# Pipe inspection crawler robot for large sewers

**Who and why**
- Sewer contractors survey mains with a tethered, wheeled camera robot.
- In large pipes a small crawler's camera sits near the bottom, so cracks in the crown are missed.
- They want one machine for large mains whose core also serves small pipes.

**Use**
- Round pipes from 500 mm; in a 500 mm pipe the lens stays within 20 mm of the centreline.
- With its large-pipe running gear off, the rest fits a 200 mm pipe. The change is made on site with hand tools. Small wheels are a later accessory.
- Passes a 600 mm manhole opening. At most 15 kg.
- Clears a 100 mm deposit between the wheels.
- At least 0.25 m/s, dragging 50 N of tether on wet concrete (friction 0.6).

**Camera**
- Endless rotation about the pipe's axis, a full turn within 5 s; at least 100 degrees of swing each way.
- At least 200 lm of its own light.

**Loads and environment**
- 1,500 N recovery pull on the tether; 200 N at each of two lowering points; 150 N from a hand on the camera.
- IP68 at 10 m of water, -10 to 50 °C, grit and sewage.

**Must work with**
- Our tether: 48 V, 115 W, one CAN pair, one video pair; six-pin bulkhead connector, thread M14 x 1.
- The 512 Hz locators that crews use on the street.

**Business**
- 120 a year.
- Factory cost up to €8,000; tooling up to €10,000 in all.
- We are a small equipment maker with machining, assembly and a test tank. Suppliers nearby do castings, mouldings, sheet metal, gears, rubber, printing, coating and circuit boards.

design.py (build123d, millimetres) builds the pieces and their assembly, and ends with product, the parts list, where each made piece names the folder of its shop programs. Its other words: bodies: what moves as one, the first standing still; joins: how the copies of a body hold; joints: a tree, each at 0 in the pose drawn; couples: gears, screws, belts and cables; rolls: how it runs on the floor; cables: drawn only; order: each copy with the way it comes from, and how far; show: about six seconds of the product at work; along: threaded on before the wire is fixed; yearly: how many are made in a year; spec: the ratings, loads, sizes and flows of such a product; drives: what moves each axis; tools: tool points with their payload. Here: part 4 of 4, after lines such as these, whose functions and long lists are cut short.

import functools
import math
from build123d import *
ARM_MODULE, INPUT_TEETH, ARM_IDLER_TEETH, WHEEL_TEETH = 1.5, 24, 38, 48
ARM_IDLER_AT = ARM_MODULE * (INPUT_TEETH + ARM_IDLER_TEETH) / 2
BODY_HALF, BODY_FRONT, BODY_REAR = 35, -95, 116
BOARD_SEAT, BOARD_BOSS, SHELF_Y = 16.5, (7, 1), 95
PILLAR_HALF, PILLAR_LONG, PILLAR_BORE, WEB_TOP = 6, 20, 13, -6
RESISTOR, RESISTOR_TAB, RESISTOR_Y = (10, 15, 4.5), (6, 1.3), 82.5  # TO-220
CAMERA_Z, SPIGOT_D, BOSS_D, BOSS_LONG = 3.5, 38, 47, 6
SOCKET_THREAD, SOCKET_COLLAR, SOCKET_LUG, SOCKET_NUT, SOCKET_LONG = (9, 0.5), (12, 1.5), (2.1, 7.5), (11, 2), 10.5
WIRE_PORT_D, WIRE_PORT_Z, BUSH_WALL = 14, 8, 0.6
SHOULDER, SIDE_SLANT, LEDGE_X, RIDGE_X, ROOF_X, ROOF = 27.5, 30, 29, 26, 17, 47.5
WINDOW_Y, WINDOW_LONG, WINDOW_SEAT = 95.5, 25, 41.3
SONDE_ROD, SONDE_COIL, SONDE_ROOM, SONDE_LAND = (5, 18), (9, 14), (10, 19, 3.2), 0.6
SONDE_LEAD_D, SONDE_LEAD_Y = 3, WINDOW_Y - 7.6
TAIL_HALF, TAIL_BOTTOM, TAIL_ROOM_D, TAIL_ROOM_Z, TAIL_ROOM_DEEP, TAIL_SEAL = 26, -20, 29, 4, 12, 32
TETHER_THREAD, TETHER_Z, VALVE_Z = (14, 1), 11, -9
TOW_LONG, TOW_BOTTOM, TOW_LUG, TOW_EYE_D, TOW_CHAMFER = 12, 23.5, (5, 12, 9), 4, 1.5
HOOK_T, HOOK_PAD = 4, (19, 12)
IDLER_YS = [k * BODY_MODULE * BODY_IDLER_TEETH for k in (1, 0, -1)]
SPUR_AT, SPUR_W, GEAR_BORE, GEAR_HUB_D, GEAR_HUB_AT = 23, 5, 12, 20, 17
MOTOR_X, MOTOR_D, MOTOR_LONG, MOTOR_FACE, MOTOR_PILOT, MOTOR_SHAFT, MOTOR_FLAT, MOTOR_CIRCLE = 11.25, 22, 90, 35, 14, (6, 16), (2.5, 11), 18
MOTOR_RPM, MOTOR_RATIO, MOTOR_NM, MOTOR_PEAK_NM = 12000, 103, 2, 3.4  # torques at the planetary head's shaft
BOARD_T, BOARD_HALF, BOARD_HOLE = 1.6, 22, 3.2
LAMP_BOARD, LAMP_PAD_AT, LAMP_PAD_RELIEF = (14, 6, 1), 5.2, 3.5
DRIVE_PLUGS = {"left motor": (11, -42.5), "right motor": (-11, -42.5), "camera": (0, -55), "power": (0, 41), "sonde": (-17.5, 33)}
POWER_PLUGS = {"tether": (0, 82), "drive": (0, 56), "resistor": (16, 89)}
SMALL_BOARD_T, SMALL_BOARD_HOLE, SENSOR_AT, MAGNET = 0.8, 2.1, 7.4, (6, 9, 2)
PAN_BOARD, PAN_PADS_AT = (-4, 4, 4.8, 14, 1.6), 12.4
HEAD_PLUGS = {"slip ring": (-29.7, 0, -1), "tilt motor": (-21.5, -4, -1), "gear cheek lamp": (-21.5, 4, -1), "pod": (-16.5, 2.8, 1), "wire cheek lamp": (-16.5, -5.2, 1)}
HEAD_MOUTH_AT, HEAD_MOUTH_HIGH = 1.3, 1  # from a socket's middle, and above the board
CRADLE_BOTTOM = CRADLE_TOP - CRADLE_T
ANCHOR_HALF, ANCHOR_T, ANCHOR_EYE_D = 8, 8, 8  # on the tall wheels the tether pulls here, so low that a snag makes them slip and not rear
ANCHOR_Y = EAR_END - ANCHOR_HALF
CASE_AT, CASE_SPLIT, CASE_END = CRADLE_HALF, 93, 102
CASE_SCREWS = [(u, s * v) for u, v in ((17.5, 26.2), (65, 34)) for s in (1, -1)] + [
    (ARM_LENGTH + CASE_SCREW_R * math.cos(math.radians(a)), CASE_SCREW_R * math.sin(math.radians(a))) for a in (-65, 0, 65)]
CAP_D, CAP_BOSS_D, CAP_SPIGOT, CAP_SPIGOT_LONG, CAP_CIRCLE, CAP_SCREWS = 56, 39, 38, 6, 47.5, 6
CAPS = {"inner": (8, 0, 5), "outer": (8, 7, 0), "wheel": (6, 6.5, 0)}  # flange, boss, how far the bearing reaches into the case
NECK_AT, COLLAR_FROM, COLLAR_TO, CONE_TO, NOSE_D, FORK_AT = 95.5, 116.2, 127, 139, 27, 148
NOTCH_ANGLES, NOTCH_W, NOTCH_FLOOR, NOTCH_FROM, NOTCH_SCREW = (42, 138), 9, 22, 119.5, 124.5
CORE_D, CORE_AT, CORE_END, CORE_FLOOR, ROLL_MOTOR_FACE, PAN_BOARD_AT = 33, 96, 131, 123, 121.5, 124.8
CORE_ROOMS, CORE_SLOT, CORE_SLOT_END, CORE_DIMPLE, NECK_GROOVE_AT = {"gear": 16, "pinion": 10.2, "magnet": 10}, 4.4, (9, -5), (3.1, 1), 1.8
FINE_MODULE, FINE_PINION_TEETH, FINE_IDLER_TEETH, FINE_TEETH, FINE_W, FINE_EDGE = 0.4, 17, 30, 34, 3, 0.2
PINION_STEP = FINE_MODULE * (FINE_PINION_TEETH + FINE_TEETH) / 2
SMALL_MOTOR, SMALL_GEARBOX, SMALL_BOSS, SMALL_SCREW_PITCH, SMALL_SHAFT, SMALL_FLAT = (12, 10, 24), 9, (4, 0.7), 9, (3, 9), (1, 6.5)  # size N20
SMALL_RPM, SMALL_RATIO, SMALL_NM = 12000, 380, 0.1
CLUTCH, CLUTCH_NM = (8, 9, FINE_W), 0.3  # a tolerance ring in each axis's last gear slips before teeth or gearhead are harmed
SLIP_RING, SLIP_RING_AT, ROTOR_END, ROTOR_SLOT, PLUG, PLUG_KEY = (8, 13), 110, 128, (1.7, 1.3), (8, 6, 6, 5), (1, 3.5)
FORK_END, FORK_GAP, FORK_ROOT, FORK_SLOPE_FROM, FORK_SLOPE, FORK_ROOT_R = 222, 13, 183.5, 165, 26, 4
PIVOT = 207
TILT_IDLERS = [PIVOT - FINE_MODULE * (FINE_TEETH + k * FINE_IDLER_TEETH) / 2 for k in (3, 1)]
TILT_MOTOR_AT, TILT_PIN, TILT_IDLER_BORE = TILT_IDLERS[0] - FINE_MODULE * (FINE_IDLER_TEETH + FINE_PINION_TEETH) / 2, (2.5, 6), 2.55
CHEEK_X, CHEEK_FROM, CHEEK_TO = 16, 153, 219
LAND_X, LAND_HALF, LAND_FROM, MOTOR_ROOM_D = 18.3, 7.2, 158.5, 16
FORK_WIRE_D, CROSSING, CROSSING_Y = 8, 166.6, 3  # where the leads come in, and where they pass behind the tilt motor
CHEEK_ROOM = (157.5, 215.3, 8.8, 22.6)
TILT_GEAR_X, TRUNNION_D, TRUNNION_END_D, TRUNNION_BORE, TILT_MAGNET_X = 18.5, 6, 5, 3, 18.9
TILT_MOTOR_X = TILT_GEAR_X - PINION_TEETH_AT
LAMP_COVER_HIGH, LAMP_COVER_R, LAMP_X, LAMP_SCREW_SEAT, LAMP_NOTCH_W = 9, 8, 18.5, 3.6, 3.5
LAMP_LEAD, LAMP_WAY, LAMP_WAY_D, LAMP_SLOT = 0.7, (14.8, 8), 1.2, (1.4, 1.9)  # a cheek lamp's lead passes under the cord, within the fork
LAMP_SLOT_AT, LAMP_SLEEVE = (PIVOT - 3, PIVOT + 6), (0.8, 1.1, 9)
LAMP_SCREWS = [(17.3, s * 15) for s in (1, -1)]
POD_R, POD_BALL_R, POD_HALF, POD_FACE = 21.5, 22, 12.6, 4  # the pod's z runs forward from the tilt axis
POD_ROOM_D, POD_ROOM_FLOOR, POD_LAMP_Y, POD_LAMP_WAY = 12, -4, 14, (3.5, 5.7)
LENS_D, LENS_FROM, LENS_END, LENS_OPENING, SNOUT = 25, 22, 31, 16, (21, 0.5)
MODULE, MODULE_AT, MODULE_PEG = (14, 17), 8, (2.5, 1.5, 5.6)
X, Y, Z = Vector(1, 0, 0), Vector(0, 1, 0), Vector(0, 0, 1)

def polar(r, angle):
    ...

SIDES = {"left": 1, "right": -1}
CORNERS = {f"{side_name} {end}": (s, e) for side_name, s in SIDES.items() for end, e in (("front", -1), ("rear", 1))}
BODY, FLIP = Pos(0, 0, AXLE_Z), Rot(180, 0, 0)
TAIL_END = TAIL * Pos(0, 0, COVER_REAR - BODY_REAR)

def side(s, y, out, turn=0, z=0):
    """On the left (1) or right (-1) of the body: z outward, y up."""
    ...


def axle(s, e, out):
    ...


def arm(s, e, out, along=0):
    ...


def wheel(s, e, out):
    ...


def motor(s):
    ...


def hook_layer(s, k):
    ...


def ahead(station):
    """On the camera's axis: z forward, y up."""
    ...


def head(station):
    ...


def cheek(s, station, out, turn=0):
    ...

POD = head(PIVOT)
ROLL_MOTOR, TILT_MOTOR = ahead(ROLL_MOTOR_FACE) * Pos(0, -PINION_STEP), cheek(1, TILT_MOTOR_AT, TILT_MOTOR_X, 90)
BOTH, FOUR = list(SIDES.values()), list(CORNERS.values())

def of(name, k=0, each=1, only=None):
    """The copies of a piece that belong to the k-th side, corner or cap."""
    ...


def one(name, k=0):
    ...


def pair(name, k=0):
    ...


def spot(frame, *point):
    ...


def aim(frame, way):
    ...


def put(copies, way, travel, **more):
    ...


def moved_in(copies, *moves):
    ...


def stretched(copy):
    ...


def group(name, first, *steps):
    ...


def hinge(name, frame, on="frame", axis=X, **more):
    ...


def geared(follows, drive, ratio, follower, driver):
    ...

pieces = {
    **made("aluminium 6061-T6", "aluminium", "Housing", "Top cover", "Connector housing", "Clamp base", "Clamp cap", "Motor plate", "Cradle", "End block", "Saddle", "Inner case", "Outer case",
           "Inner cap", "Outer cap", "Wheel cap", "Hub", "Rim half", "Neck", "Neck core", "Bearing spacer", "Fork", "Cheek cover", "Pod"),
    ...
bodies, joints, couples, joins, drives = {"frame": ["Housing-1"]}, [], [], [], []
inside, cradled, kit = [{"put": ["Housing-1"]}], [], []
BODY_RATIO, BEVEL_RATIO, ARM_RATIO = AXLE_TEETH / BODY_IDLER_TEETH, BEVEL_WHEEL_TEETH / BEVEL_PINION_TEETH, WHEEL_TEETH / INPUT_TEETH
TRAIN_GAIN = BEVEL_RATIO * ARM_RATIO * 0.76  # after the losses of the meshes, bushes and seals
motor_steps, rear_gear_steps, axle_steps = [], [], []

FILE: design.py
for k, (name, s) in enumerate(SIDES.items()):
    out, chain = s * X, [(f"{name} rear axle", one("Rear axle gear", k))]
    bodies[f"{name} motor"] = [one(piece, k) for piece in ("Drive motor shaft", "Bevel pinion")]
    joints.append(hinge(f"{name} motor", motor(s), axis=Y))
    for n, y in enumerate(IDLER_YS):
        idler, pin, inner, outer = one("Body idler", 3 * k + n), one("Idler pin", 3 * k + n), *pair("Idler bearing", 3 * k + n)
        bodies[f"{name} idler {n + 1}"] = [idler, outer]
        joints.append(hinge(f"{name} idler {n + 1}", side(s, y, SPUR_AT + SPUR_W / 2)))
        joins += [[outer, idler, "press"], [pin, "Housing-1", "press"], [inner, pin, "glue"]]
        chain.append((f"{name} idler {n + 1}", idler))
    for n in (0, 2, 1):
        idler, pin, seal = (one(piece, 3 * k + n) for piece in ("Body idler", "Idler pin", "Idler O-ring"))
        inside += [group(idler, idler, put(pair("Idler bearing", 3 * k + n), out, 8)), moved_in(f"@{idler}", *[-5.5 * out] * (n == 1), 60 * Z), group(pin, pin, stretched(seal)), put(f"@{pin}", out, 16)]
    chain.append((f"{name} front axle", one("Front axle gear", k)))
    for (drive, driver), (follows, follower), ratio in zip(chain, chain[1:], (BODY_RATIO, 1, 1, 1 / BODY_RATIO)):
        couples.append(geared(follows, drive, -ratio, follower, driver))
    couples.append(geared(f"{name} motor", f"{name} rear axle", s * BEVEL_RATIO, one("Bevel pinion", k), one("Bevel wheel", k)))
    # One motor turns both wheels of its side, which share this torque
    drives.append({"joint": f"{name} rear wheel", "by": [one("Drive motor", k), one("Drive motor shaft", k)], "rated": round(MOTOR_NM * TRAIN_GAIN, 1), "peak": round(MOTOR_PEAK_NM * TRAIN_GAIN, 1),
                   "speed": round(6 * MOTOR_RPM / MOTOR_RATIO / BEVEL_RATIO / ARM_RATIO)})
    inside += [moved_in(one("Front axle gear", k), -5.5 * out, 60 * Z), put(one("Heat pad", k), Z, 50)]
    motor_steps += [put(one("Pinion bush", k), Y, 10), put([one("Drive motor", k), one("Drive motor shaft", k)], -Y, 25), put(of("Motor screw", k, 3), Y, 20), put(one("Bevel pinion", k), Y, 15)]
    joins += [[one("Pinion bush", k), "Motor plate-1", "press"], [one("Bevel pinion", k), one("Drive motor shaft", k), "glue"], [one("Heat pad", k), "Housing-1", "glue"]]
    rear_gear_steps += [moved_in(one("Bevel wheel", k), 7.5 * Y, 60 * Z), moved_in(one("Rear axle gear", k), 9 * Y, 60 * Z)]
    cradled += [group(one("Saddle", k), one("Saddle", k), put(one("Saddle pad", k), -out, 10)), put("@" + one("Saddle", k), Z, 80), put(of("Saddle screw", k, 2), Z, 80)]
    joins.append([one("Saddle pad", k), one("Saddle", k), "glue"])
    axle_steps += [put(of("Hook pad", k, 2, 0), out, 20), put(one("Hook", k), out, 20), put(of("Hook pad", k, 2, 1), out, 20), put(of("Hook screw", k, 2), out, 20)]

for k, (name, (s, e)) in enumerate(CORNERS.items()):
    out, mine, caps = s * X, functools.partial(one, k=k), dict(zip(CAPS, range(3 * k, 3 * k + 3)))
    gears = [one("Rear axle gear", k // 2), one("Bevel wheel", k // 2)] if e > 0 else [one("Front axle gear", k // 2)]
    bodies[f"{name} axle"] = [*map(mine, ("Axle", "Axle key", "Axle shim", "Axle clip", "Pillar bearing inner", "Flange bearing inner", "Axle collar", "Input shaft", "Knob", "Knob stud")), *gears,
                              one("Cap bearing inner", caps["inner"]), one("Cap bearing inner", caps["outer"])]
    bodies[f"{name} arm idler"] = [mine("Arm idler"), mine("Arm idler bush")]
    bodies[f"{name} wheel"] = [*map(mine, ("Wheel shaft", "Wheel gear", "Gear key", "Case bearing inner", "Hub key", "Hub", "Hub washer", "Hub screw", "Tyre", "Inner tube")),
                               *of("Rim half", k, 2), *of("Rim screw", k, 4), *of("Rim bolt", k, 4), *of("Rim nut", k, 4), one("Cap bearing inner", caps["wheel"])]
    joints += [hinge(f"{name} axle", axle(s, e, BODY_HALF)), hinge(f"{name} arm idler", arm(s, e, CASE_SPLIT, ARM_IDLER_AT)), hinge(f"{name} wheel", wheel(s, e, CASE_END))]
    links = [(f"{name} axle", mine("Input shaft"), INPUT_TEETH), (f"{name} arm idler", mine("Arm idler"), ARM_IDLER_TEETH), (f"{name} wheel", mine("Wheel gear"), WHEEL_TEETH)][::-e]
    couples += [geared(b[0], a[0], -a[2] / b[2], b[1], a[1]) for a, b in zip(links, links[1:])]
    joins += [[a, b, "press"] for a, b in (
        (mine("Pillar bearing outer"), "Housing-1"), (mine("Flange bearing inner"), mine("Axle")),
        *((seal, mine("Axle flange")) for seal in of("Axle seal", k, 2)), (mine("Case bearing inner"), mine("Wheel shaft")), (mine("Wheel gear"), mine("Wheel shaft")),
        (mine("Arm idler bush"), mine("Arm idler")), (mine("Arm idler pin"), mine("Inner case")), *((pin, mine("Inner case")) for pin in of("Case dowel", k, 2)))]
    joins += [[mine("Knob stud"), mine("Knob"), "glue"]]
    cap_steps = {}
    for kind, n in caps.items():
        piece, way = mine(f"{kind.capitalize()} cap"), -out if kind == "inner" else out
        joins += [[one("Cap seal", n), piece, "press"], [one("Cap bearing inner", n), mine("Wheel shaft" if kind == "wheel" else "Input shaft"), "press"]]
        cap_screws = of("Wheel cap screw", k, CAP_SCREWS) if kind == "wheel" else of("Top cap screw", 2 * k + (kind == "outer"), CAP_SCREWS)
        cap_steps[kind] = [group(piece, piece, put(one("Cap seal", n), -way, 22), stretched(one("Cap O-ring", n))), put(f"@{piece}", way, 65), put(cap_screws, way, 16)]
    inside.insert(1, put(pair("Pillar bearing", k), out, 40))
    axle_steps += [moved_in(mine("Axle shim"), -2 * out, 50 * Z),  # grease holds it on its gear until the axle is through
                   group(mine("Axle"), mine("Axle"), put(mine("Axle key"), aim(axle(s, e, 0), X), 6), put(pair("Flange bearing", k), out, 40)), put("@" + mine("Axle"), out, 50), put(mine("Axle clip"), Z, 50),
                   group(mine("Axle flange"), mine("Axle flange"), put(of("Axle seal", k, 2, 1), -out, 18), put(of("Axle seal", k, 2, 0), -out, 14), stretched(mine("Flange O-ring"))),
                   put("@" + mine("Axle flange"), out, 42), put(of("Flange screw", k, 4), out, 15), put(mine("Axle collar"), out, 25)]
    keyway_side = aim(wheel(s, e, 0), X)
    kit += [group(f"{name} arm", mine("Inner case"), put([mine("Arm idler pin"), *of("Case dowel", k, 2)], out, 15), *cap_steps["inner"],
                  group(mine("Input shaft"), mine("Input shaft"), put(pair("Cap bearing", caps["inner"]), -out, 30), put(pair("Cap bearing", caps["outer"]), out, 25)), put("@" + mine("Input shaft"), out, 40),
                  group(mine("Arm idler"), mine("Arm idler"), put(mine("Arm idler bush"), out, 10)), put("@" + mine("Arm idler"), out, 40),
                  group(mine("Wheel shaft"), mine("Wheel shaft"), put(mine("Gear key"), keyway_side, 8), put(mine("Wheel gear"), -out, 22), put(pair("Case bearing", k), -out, 10),
                        put(pair("Cap bearing", caps["wheel"]), out, 56)), put("@" + mine("Wheel shaft"), out, 45),
                  put(mine("Case cord"), out, 70), put(mine("Outer case"), out, 70), put(of("Case screw", k, len(CASE_SCREWS)), out, 18), *cap_steps["outer"], *cap_steps["wheel"],
                  *[put(plug, aim(arm(s, e, 0), way), 8) for plug, way in zip(of("Grease plug", k, 2), (Y, -Y))], put(mine("Hub key"), keyway_side, 8)),
            put(f"@{name} arm", out, 30), group(mine("Knob"), mine("Knob"), put(mine("Knob stud"), -out, 10)), put("@" + mine("Knob"), out, 70), put(of("Brace screw", k, 2, 0), -out, 22),
            put(mine("End block"), -Z, 20), put(of("Brace screw", k, 2, 1), -out, 22), put(mine("Block screw"), Z, 40),
            group(f"{name} wheel", one("Rim half", 2 * k), put([mine("Tyre"), mine("Inner tube")], out, 60), put(of("Rim half", k, 2, 1), out, 30), put(of("Rim bolt", k, 4), -out, 35), put(of("Rim nut", k, 4), out, 30),
                  put(mine("Hub"), -out, 35), put(of("Rim screw", k, 4), out, 35)),
            put(f"@{name} wheel", out, 45), put(mine("Hub washer"), out, 30), put(mine("Hub screw"), out, 40)]

FORWARD, ACROSS = -Y, Vector(aim(POD, X))
FINE_RATIO = FINE_TEETH / FINE_PINION_TEETH
bodies |= {
    "pan": ["Spindle-1", "Spindle O-ring-1", *of("Spindle screw", 0, 4), "Camera gear-1", "Clutch ring-1", "Spindle clip-1", "Angle magnet-1", *of("Roll bearing inner", 0, 2), "Slip ring rotor-1", "Fork-1", "Fork bush-1",
            "Camera motor-2", *of("Camera motor screw", 1, 2), "Pinion bearing outer-2", "Head board-1", *of("Lamp board", 0, 2), *of("Lamp screw", 0, 4), *of("Cheek screw", 0, 8),
            *(copy for name in ("Head board screw", "Cheek cover", "Cheek cord", "Cheek lamp cover", "Cheek gasket", "Lamp lead sleeve", "Tilt idler pin", "Tilt bearing outer", "Trunnion O-ring") for copy in of(name, 0, 2))],
    **{f"{name} motor": [one(piece, n) for piece in ("Camera motor shaft", "Camera pinion", "Pinion bearing inner")] for n, name in enumerate(("pan", "tilt"))},
    "tilt idler 1": ["Tilt idler-1"], "tilt idler 2": ["Tilt idler-2"],
    "tilt": ["Pod-1", "Tilt trunnion-1", "Camera gear-2", "Clutch ring-2", "Wire trunnion-1", "Angle magnet-2", *of("Tilt bearing inner", 0, 2), "Pod lamp cover-1", "Pod gasket-1", "Snout O-ring-1",
             "Lens ring-1", "Lens window-1", "Lens O-ring-1", "Image module-1", *of("Lamp board", 1, 2), *of("Lamp screw", 1, 4)]}
joints += [hinge("pan", ahead(CONE_TO), axis=FORWARD), hinge("pan motor", ROLL_MOTOR, axis=FORWARD), hinge("tilt", POD, "pan", ACROSS, range=[-110, 110]), hinge("tilt motor", TILT_MOTOR, "pan", ACROSS),
           *[hinge(f"tilt idler {n + 1}", cheek(1, z, TILT_GEAR_X), "pan", ACROSS) for n, z in enumerate(TILT_IDLERS)]]
couples += [geared("pan motor", "pan", -FINE_RATIO, "Camera pinion-1", "Camera gear-1"), geared("tilt idler 2", "tilt", -FINE_TEETH / FINE_IDLER_TEETH, "Tilt idler-2", "Camera gear-2"),
            geared("tilt idler 1", "tilt idler 2", -1, "Tilt idler-1", "Tilt idler-2"), geared("tilt motor", "tilt idler 1", -FINE_IDLER_TEETH / FINE_PINION_TEETH, "Camera pinion-2", "Tilt idler-1")]
drives += [{"joint": name, "by": [one("Camera motor", n), one("Camera motor shaft", n)], "rated": round(SMALL_NM * FINE_RATIO * share, 2), "peak": CLUTCH_NM,
            "speed": round(6 * SMALL_RPM / SMALL_RATIO / FINE_RATIO)} for n, (name, share) in enumerate((("pan", 0.9), ("tilt", 0.8)))]
joins += [[a, b, "press"] for n in (0, 1) for a, b in (
    (one("Plate dowel", n), "Housing-1"), (one("Belly dowel", n), "Cradle-1"), (one("Tilt idler pin", n), "Fork-1"), (one("Pinion bearing inner", n), one("Camera pinion", n)),
    (one("Tilt bearing outer", n), "Fork-1"), (("Tilt trunnion-1", "Wire trunnion-1")[n], "Pod-1"))]  # the trunnions go in wet with sealant
joins += [["Index stud-1", "Housing-1", "press"], ["Neck key-1", "Neck-1", "press"], ["Roll seal-1", "Neck-1", "press"], ["Neck-1", "Clamp cap-1", "clamp"]]
joins += [[one("Clutch ring", n), mate, "press"] for n, shaft in enumerate(("Spindle-1", "Tilt trunnion-1")) for mate in (one("Camera gear", n), shaft)]
# Glue is retaining compound on pinions, magnets, knob studs and the idlers' bearings, contact adhesive on the pads, heat-conducting adhesive under the
# lamp boards, and elsewhere silicone, which can be cut for service. The four lamp leads are potted in their holes with epoxy.
joins += [[a, b, "glue"] for a, b in (("Sonde coil-1", "Top cover-1"), ("Camera plug-1", "Neck core-1"), ("Slip ring-1", "Neck core-1"), ("Pan board-1", "Neck core-1"), ("Image module-1", "Pod-1"),
                                      ("Angle magnet-1", "Spindle-1"), ("Angle magnet-2", "Wire trunnion-1"), ("Camera pinion-1", "Camera motor shaft-1"), ("Camera pinion-2", "Camera motor shaft-2"),
                                      ("Port bush-1", "Housing-1"), ("Sonde bush-1", "Top cover-1"), ("Fork bush-1", "Fork-1"), *((one("Lamp board", n), "Fork-1" if n < 2 else "Pod-1") for n in range(4)),
                                      *((copy, "Fork-1") for copy in of("Lamp lead sleeve", 0, 2)))]


def camera_drive(n, way):
    """The motor from behind its wall; then, from that way, its screws and the pinion with its bearing."""
    pinion_name = one("Camera pinion", n)
    return [put([one("Camera motor", n), one("Camera motor shaft", n)], -way, 50), put(of("Camera motor screw", n, 2), way, 14),
            group(pinion_name, pinion_name, put(pair("Pinion bearing", n), -way, 6)), put(f"@{pinion_name}", way, 12)]


# The slip ring's lead is drawn through the spindle as the core goes in, and the pod's through the trunnion while the snout is open. Their plugs are then
# pressed on and go into the head board; the covers come last.
camera = group(
    "camera", "Fork-1", put("Fork bush-1", Y, 20), put("Spindle O-ring-1", Y, 20), put("Spindle-1", Y, 20), put(of("Spindle screw", 0, 4), Y, 45),
    group("neck", "Neck-1", put("Roll seal-1", Y, 66), put("Neck key-1", Y, 28), stretched("Neck O-ring-1")), put("@neck", Y, 40),
    put(pair("Roll bearing", 1), Y, 62), put("Bearing spacer-1", Y, 56), put(pair("Roll bearing", 0), Y, 45), moved_in("Spindle clip-1", Vector(aim(POD, -9.7 * X)), 40 * Y),
    put("Clutch ring-1", Y, 40), put("Camera gear-1", Y, 40), put("Angle magnet-1", Y, 40),
    group("core", "Neck core-1", *camera_drive(0, FORWARD), put("Pan board-1", FORWARD, 10), put(["Slip ring-1", "Slip ring rotor-1"], Y, 36), put("Camera plug-1", Y, 10)),
    put("@core", Y, 40), *[put(one("Core set screw", n), aim(ahead(0), Vector(polar(1, a))), 14) for n, a in enumerate(NOTCH_ANGLES)],
    put(of("Tilt idler pin", 0, 2), ACROSS, 14), *[step for n, s in enumerate(BOTH) for step in (put(one("Trunnion O-ring", n), s * ACROSS, 14), put(pair("Tilt bearing", n), s * ACROSS, 14))],
    put("Pod-1", FORWARD, 45), put("Tilt trunnion-1", ACROSS, 22), put("Wire trunnion-1", -ACROSS, 22), put("Clutch ring-2", ACROSS, 12), put("Camera gear-2", ACROSS, 12),
    *camera_drive(1, ACROSS), put("Tilt idler-1", ACROSS, 12), put("Tilt idler-2", ACROSS, 12),
    put("Angle magnet-2", -ACROSS, 12), put("Head board-1", -ACROSS, 12), put(of("Head board screw", 0, 2), -ACROSS, 12),
    put(of("Lamp board", 1, 2), FORWARD, 25), put("Image module-1", FORWARD, 22), put("Pod gasket-1", FORWARD, 25), put("Pod lamp cover-1", FORWARD, 25), put(of("Lamp screw", 1, 4), FORWARD, 25),
    put("Snout O-ring-1", FORWARD, 8), put("Lens O-ring-1", FORWARD, 8), put("Lens window-1", FORWARD, 8), put("Lens ring-1", FORWARD, 8),
    *[step for n, s in enumerate(BOTH) for step in (
        *(put(one(name, n), FORWARD, 18) for name in ("Lamp lead sleeve", "Lamp board", "Cheek gasket", "Cheek lamp cover")), put(of("Lamp screw", n, 2), FORWARD, 18),
        group(one("Cheek cover", n), one("Cheek cover", n), put(one("Cheek cord", n), -s * ACROSS, 5)), put("@" + one("Cheek cover", n), s * ACROSS, 15), put(of("Cheek screw", n, 4), s * ACROSS, 15))])
order = [
    *inside, put(of("Plate dowel", 0, 2), Z, 55), group("motors", "Motor plate-1", *motor_steps), put("@motors", Z, 55), put("Plate screw-1", Z, 55), *rear_gear_steps, *axle_steps,
    put("Index stud-1", Z, 15), put("Camera socket-1", FORWARD, 20), moved_in("Socket nut-1", 4 * Y, 45 * Z), put("Port bush-1", Y, 12), put("Brake resistor-1", Z, 45), put("Resistor screw-1", Z, 45),
    group("tail", "Connector housing-1", put("Tail O-ring-1", -Y, 5), put("Tether connector-1", Y, 16), put("Fill valve-1", Y, 25)), put("@tail", Y, 10), put(of("Tail screw", 0, 4), Y, 30),
    put(["Drive board-1", "Power board-1"], Z, 30), put(of("Board screw", 0, 6), Z, 30),
    group("cover", "Top cover-1", stretched("Cover cord-1"), put(["Window cord-1", "Sonde bush-1"], Z, 16), put("Sonde coil-1", Z, 14), put("Sonde window-1", Z, 12), put(of("Window screw", 0, 4), Z, 14)),
    put("@cover", Z, 25), put(of("Cover screw", 0, 8), Z, 32), put("Tow block-1", Y, 10), put(of("Tow screw", 0, 2), Y, 30),
    put("Clamp base-1", FORWARD, 12), put(of("Clamp foot screw", 0, 2), FORWARD, 28),
    group("cradle", "Cradle-1", put(of("Belly dowel", 0, 2), Z, 12)), put("@cradle", -Z, 20), put(of("Belly screw", 0, 4), -Z, 28), *cradled, *kit,
    camera, put("@camera", FORWARD, 30), put("Clamp cap-1", Z, 30), put(of("Clamp screw", 0, 2), Z, 35), put("Clamp key screw-1", Z, 10)]


def lead(d, *points, finish="black rubber"):
    """Each point: the body that carries it, a frame, and a place and a direction in that frame."""
    return {"d": d, "finish": finish, "through": [[body, spot(frame, *place), aim(frame, Vector(way).normalized())] for body, frame, place, way in points]}


def along(body, frame, *points):
    return [(body, frame, place, way) for place, way in points]


def to_lamp(s):
    """Beside the land, down the cheek's slot, through the sleeve and over onto the lamp board's pads."""
    hole, pad, bend = s * Vector(LAMP_WAY), s * Vector(LAMP_X, LAMP_PAD_AT), 3 * LAMP_LEAD
    over, on_board = (pad - hole).normalized(), (FORK_END + LAMP_BOARD[2] + LAMP_LEAD / 2) * Z
    return [((s * (CHEEK_X + 1.3), hole.Y, PIVOT - 0.5), (-0.7 * s, 0, 1)), (hole + (LAMP_SLOT_AT[1] - 0.5) * Z, Z), (hole + FORK_END * Z, Z), (hole + FORK_END * Z + bend * (over + Z), over),
            (pad + on_board, over - Z / 2)]


def head_plug(name, beside=0):
    u, y, opens = HEAD_PLUGS[name]
    return -(LAND_X + SMALL_BOARD_T + HEAD_MOUTH_HIGH), y + beside, PIVOT + u + opens * HEAD_MOUTH_AT


def back_from(name):
    """Out of its socket, and over that of the slip ring."""
    return (head_plug(name), -Z), ((-UNDER_COVER, HEAD_PLUGS[name][1], PIVOT + HEAD_PLUGS["slip ring"][0] + HEAD_MOUTH_AT), -Z)


def into_pod(y):
    """From the head board over the magnet and through the trunnion; three leads lie side by side."""
    return [*along("pan", HEAD, (head_plug("pod", y), Z), ((-UNDER_COVER, y, PIVOT - 3), Z), ((3.1 - UNDER_COVER, y, PIVOT + 0.1), X)), *along("tilt", POD, ((-POD_HALF, y, 0), X))]


PLUG_TOP, SIGNAL_PLUG_TOP, AHEAD, HEAD = BOARD_SEAT + BOARD_T + 6, BOARD_SEAT + BOARD_T + 4.3, ahead(0), head(0)
UNDER_COVER, PLUG_BACK = CHEEK_ROOM[3] - 0.6, CORE_AT + PLUG[1]

# Rails
#   48 V, 2.4 A (3.3 A peak): from the reel down the tether, through the power board's 4 A fuse and series diode. The reel's stop button cuts it, and with it every drive.
#     What the motors feed back, braking or towed, goes from 53 V on through the power board's chopper into the brake resistor (0.8 A, 41 W); the chopper needs no other supply.
#   12 V, 1 A: 100 V step-down converter on the drive board; camera motors, image module, lamps and sonde.
#   3.3 V, 0.15 A: second step-down converter on the drive board; controller, CAN, inclinometer, pressure sensor, encoders and angle sensors.
# Drivers and inputs, all on the drive board
#   Left and right drive motor, 1.1 A: three half-bridges of 100 V MOSFETs each, which also brake, over a shunt by which the controller holds the motor to 1.5 A, the planetary
#     head's peak torque; Hall encoder and thermistor over pull-ups and filters to the controller, which lowers the current of a hot motor; one motor lead each.
#   Pan motor, limited to 116 mA: H-bridge; camera lead, socket, plug and pan lead.
#   Tilt motor, limited to 116 mA: H-bridge; camera lead, socket, plug, slip ring, head board and tilt lead.
#   Pan and tilt angle: the pan board and the head board read the magnets on spindle and trunnion, beyond the clutches, and send pulse widths; neither axis has to find its zero.
#     Beside a ring the field is weak and oval: the sensors are of the low-field kind, and the controller straightens their readings by a table.
#   Four lamp boards, 55 mA each, some 220 lm through the covers: low-side switch; slip ring, head board and a lamp lead each.
#   Image module: 12 V and a video pair by slip ring, head board and pod lead; the pair passes drive and power board to the tether.
#   Sonde coil: 512 Hz from the controller, low-side switch with a flywheel diode; sonde lead.
#   The controller measures the 48 V rail, and stops the motors when the CAN link drops. The transceiver bears the drop along the tether's return core, up to 25 V.
#   The pressure sensor watches the fill of dry gas, 1 bar, that body and camera share; it is let out before the camera comes off. In each flange one seal faces this gas and one the water.
cables = [
    # Tether lead, board link, resistor lead and sonde lead
    lead(2.5, *along("frame", BODY, ((0, BODY_REAR + TAIL_ROOM_DEEP, TETHER_Z), -Y), ((0, 107, WIRE_PORT_Z), -Y), ((0, 97, 18), Z), ((0, 97, 22), Z), ((0, 89.5, 30), -Y), ((*POWER_PLUGS["tether"], PLUG_TOP - 1.5), -Z))),
    lead(2.5, *along("frame", BODY, ((*POWER_PLUGS["drive"], PLUG_TOP), Z), ((0, 48.5, PLUG_TOP + 7.5), -Y), ((*DRIVE_PLUGS["power"], PLUG_TOP), -Z))),
    lead(1.5, *along("frame", BODY, ((2.5, RESISTOR_Y + RESISTOR[1] - RESISTOR_TAB[0] / 2, WEB_TOP + 2.5), Y), ((3.5, 100, 1.5), Z), ((3.5, 98, PLUG_TOP), Z), ((9.7, 93.5, 31.5), (4, -3, 0)),
                     ((*POWER_PLUGS["resistor"], PLUG_TOP), -Z))),
    lead(1, *along("frame", BODY, ((*DRIVE_PLUGS["sonde"], SIGNAL_PLUG_TOP), Z), ((-17, 41, 31), Y), ((-14, 74, 31), (1, 4, 0)), ((-4, SONDE_LEAD_Y - 2, 32), (2, 1, 0)),
                   ((-0.3, SONDE_LEAD_Y - 0.2, 36), Z), ((-0.3, SONDE_LEAD_Y - 0.2, WINDOW_SEAT - SONDE_ROD[0] / 2), Z))),
    # Motor leads and camera lead
    *[lead(2.5, *along("frame", BODY, ((s * MOTOR_X, MOTOR_FACE - MOTOR_LONG, 3), -Y), ((s * MOTOR_X, -63, 11), Z), ((s * MOTOR_X, -63, 22), Z), ((s * MOTOR_X, -52, 33), Y),
                       ((*DRIVE_PLUGS[f"{name} motor"], PLUG_TOP), -Z))) for name, s in SIDES.items()],
    lead(2, *along("frame", BODY, ((0, BODY_FRONT + SOCKET_LONG, CAMERA_Z), Y + Z), ((0, -80.2, 14), Z), ((0, -80.2, 22), Z), ((0, -73, 29.3), Y), ((0, -62, 29.3), Y), ((*DRIVE_PLUGS["camera"], SIGNAL_PLUG_TOP), -Z))),
    # In the neck: from the plug to the slip ring, the pan motor and the pan board
    lead(2, *along("frame", AHEAD, ((-0.5, 0, PLUG_BACK), Z), ((-0.5, 0, SLIP_RING_AT), Z))),
    lead(1, *along("frame", AHEAD, ((2, -1, PLUG_BACK), Z), ((5.5, -3, PLUG_BACK + 4), (*CORE_SLOT_END, 0)), ((*CORE_SLOT_END, PLUG_BACK), -Z), ((3, -PINION_STEP, ROLL_MOTOR_FACE - SMALL_MOTOR[2] - 0.6), (-1, -1, 0)))),
    lead(1, *along("frame", AHEAD, ((0, 2.5, PLUG_BACK), Z), ((0, 7.5, PLUG_BACK + 4.5), Y), ((0, PAN_PADS_AT, SLIP_RING_AT + 1.5), Z), ((0, PAN_PADS_AT, PAN_BOARD_AT), Z))),
    # From the slip ring's rotor to the head board
    lead(2, *along("pan", HEAD, ((0, 0, ROTOR_END), Z), ((0.8, 0, CROSSING - 6.2), Z), ((-5.4, 0, CROSSING), -X), ((-13.9, 0, CROSSING), -X), ((head_plug("slip ring")[0], 0, CROSSING + 6.2), Z), (head_plug("slip ring"), Z))),
    # From the head board: tilt lead, the cheeks' lamp leads, pod lead and the pod's lamp leads
    lead(1, *along("pan", HEAD, *back_from("tilt motor"), ((-UNDER_COVER, -4, TILT_MOTOR_AT + 3.2), -Z), ((3.2 - UNDER_COVER, -4, TILT_MOTOR_AT), X), ((TILT_MOTOR_X - SMALL_MOTOR[2], -4, TILT_MOTOR_AT), X))),
    lead(LAMP_LEAD, *along("pan", HEAD, *back_from("gear cheek lamp"), ((-UNDER_COVER, CROSSING_Y, CROSSING + 4), -Z), ((4 - UNDER_COVER, CROSSING_Y, CROSSING), X), ((LAND_X - 0.5, CROSSING_Y, CROSSING), X),
                           ((LAND_X + 2, CROSSING_Y + 2.5, CROSSING), Y), ((LAND_X + 2, LAMP_WAY[1], CROSSING + 2.5), Z), ((LAND_X + 2, LAMP_WAY[1], PIVOT - 8), Z), *to_lamp(1))),
    lead(LAMP_LEAD, *along("pan", HEAD, (head_plug("wire cheek lamp"), Z), ((1 - UNDER_COVER, -LAMP_WAY[1], PIVOT - 8), Z), *to_lamp(-1))),
    lead(1, *into_pod(0), *along("tilt", POD, ((-3.5, 0, 0), X), ((0, 0, 3.5), Z), ((0, 0, MODULE_AT), Z))),
    *[lead(LAMP_LEAD, *into_pod(0.9 * s), *along("tilt", POD, ((s * POD_LAMP_WAY[0] - 2.7, 0.9 * s, 0), X), ((s * POD_LAMP_WAY[0], s, 2.7), Z), ((s * POD_LAMP_WAY[0], 4 * s, POD_LAMP_WAY[1]), s * Y),
                                               ((s * POD_LAMP_WAY[0], s * SNOUT[0] / 2, POD_LAMP_WAY[1]), s * Y), ((s * LAMP_PAD_AT, s * POD_LAMP_Y, POD_FACE + 1.4), (s, s, 0)))) for s in BOTH],
]

product = {
    "name": "Pipe inspection crawler robot",
    "yearly": 120,
    "pieces": pieces,
    "bodies": bodies,
    "joins": joins,
    "joints": joints,
    "couples": couples,
    "drives": drives,
    "rolls": {"along": [0, -1, 0], "wheels": [[f"{name} wheel", one("Tyre", k)] for k, name in enumerate(CORNERS)]},
    "cables": cables,
    "order": order,
    "tools": [{"on": "Lens ring-1", "at": spot(POD, 0, LENS_D / 2 - 1, LENS_END), "payload_kg": 0}],  # it carries nothing but its camera
    "show": [{"light": True, "seconds": 0.3}, {"move": {"roll": 350}, "seconds": 1.7}, {"move": {"tilt": -90}, "seconds": 0.8}, {"move": {"pan": 360}, "seconds": 1.8},
             {"move": {"tilt": 45}, "seconds": 0.8}, {"move": {"tilt": 0, "roll": 0}, "seconds": 1.4}],
    "spec": {"grams": 12000, "size": [356, 493, 226], "volts": 48, "watts": 115, "ip": 68, "use": "vehicle, wet", "depth_m": 10, "celsius": [-10, 50],
             "loads": [{"on": "Tow block-1", "newtons": 1500, "way": [0, 1, 0], "at": spot(TAIL_END, 0, ROOF - TOW_LUG[2] / 2, TOW_LONG + TOW_LUG[1] - TOW_LUG[2] / 2)},
                       {"on": "Cradle-1", "newtons": 1500, "way": [0, 1, 0], "at": spot(BODY, 0, ANCHOR_Y + ANCHOR_EYE_D / 2, CRADLE_BOTTOM + ANCHOR_T / 2)},
                       {"on": "Fork-1", "newtons": 150, "way": [0, 0, -1], "at": spot(HEAD, LAMP_X, LAMP_SCREWS[0][1], FORK_END)},
                       *[{"on": one("Hook", k), "newtons": 200, "way": [0, 0, 1], "at": spot(hook_layer(s, 1), -3, 29, HOOK_T / 2)} for k, s in enumerate(BOTH)]]},
}
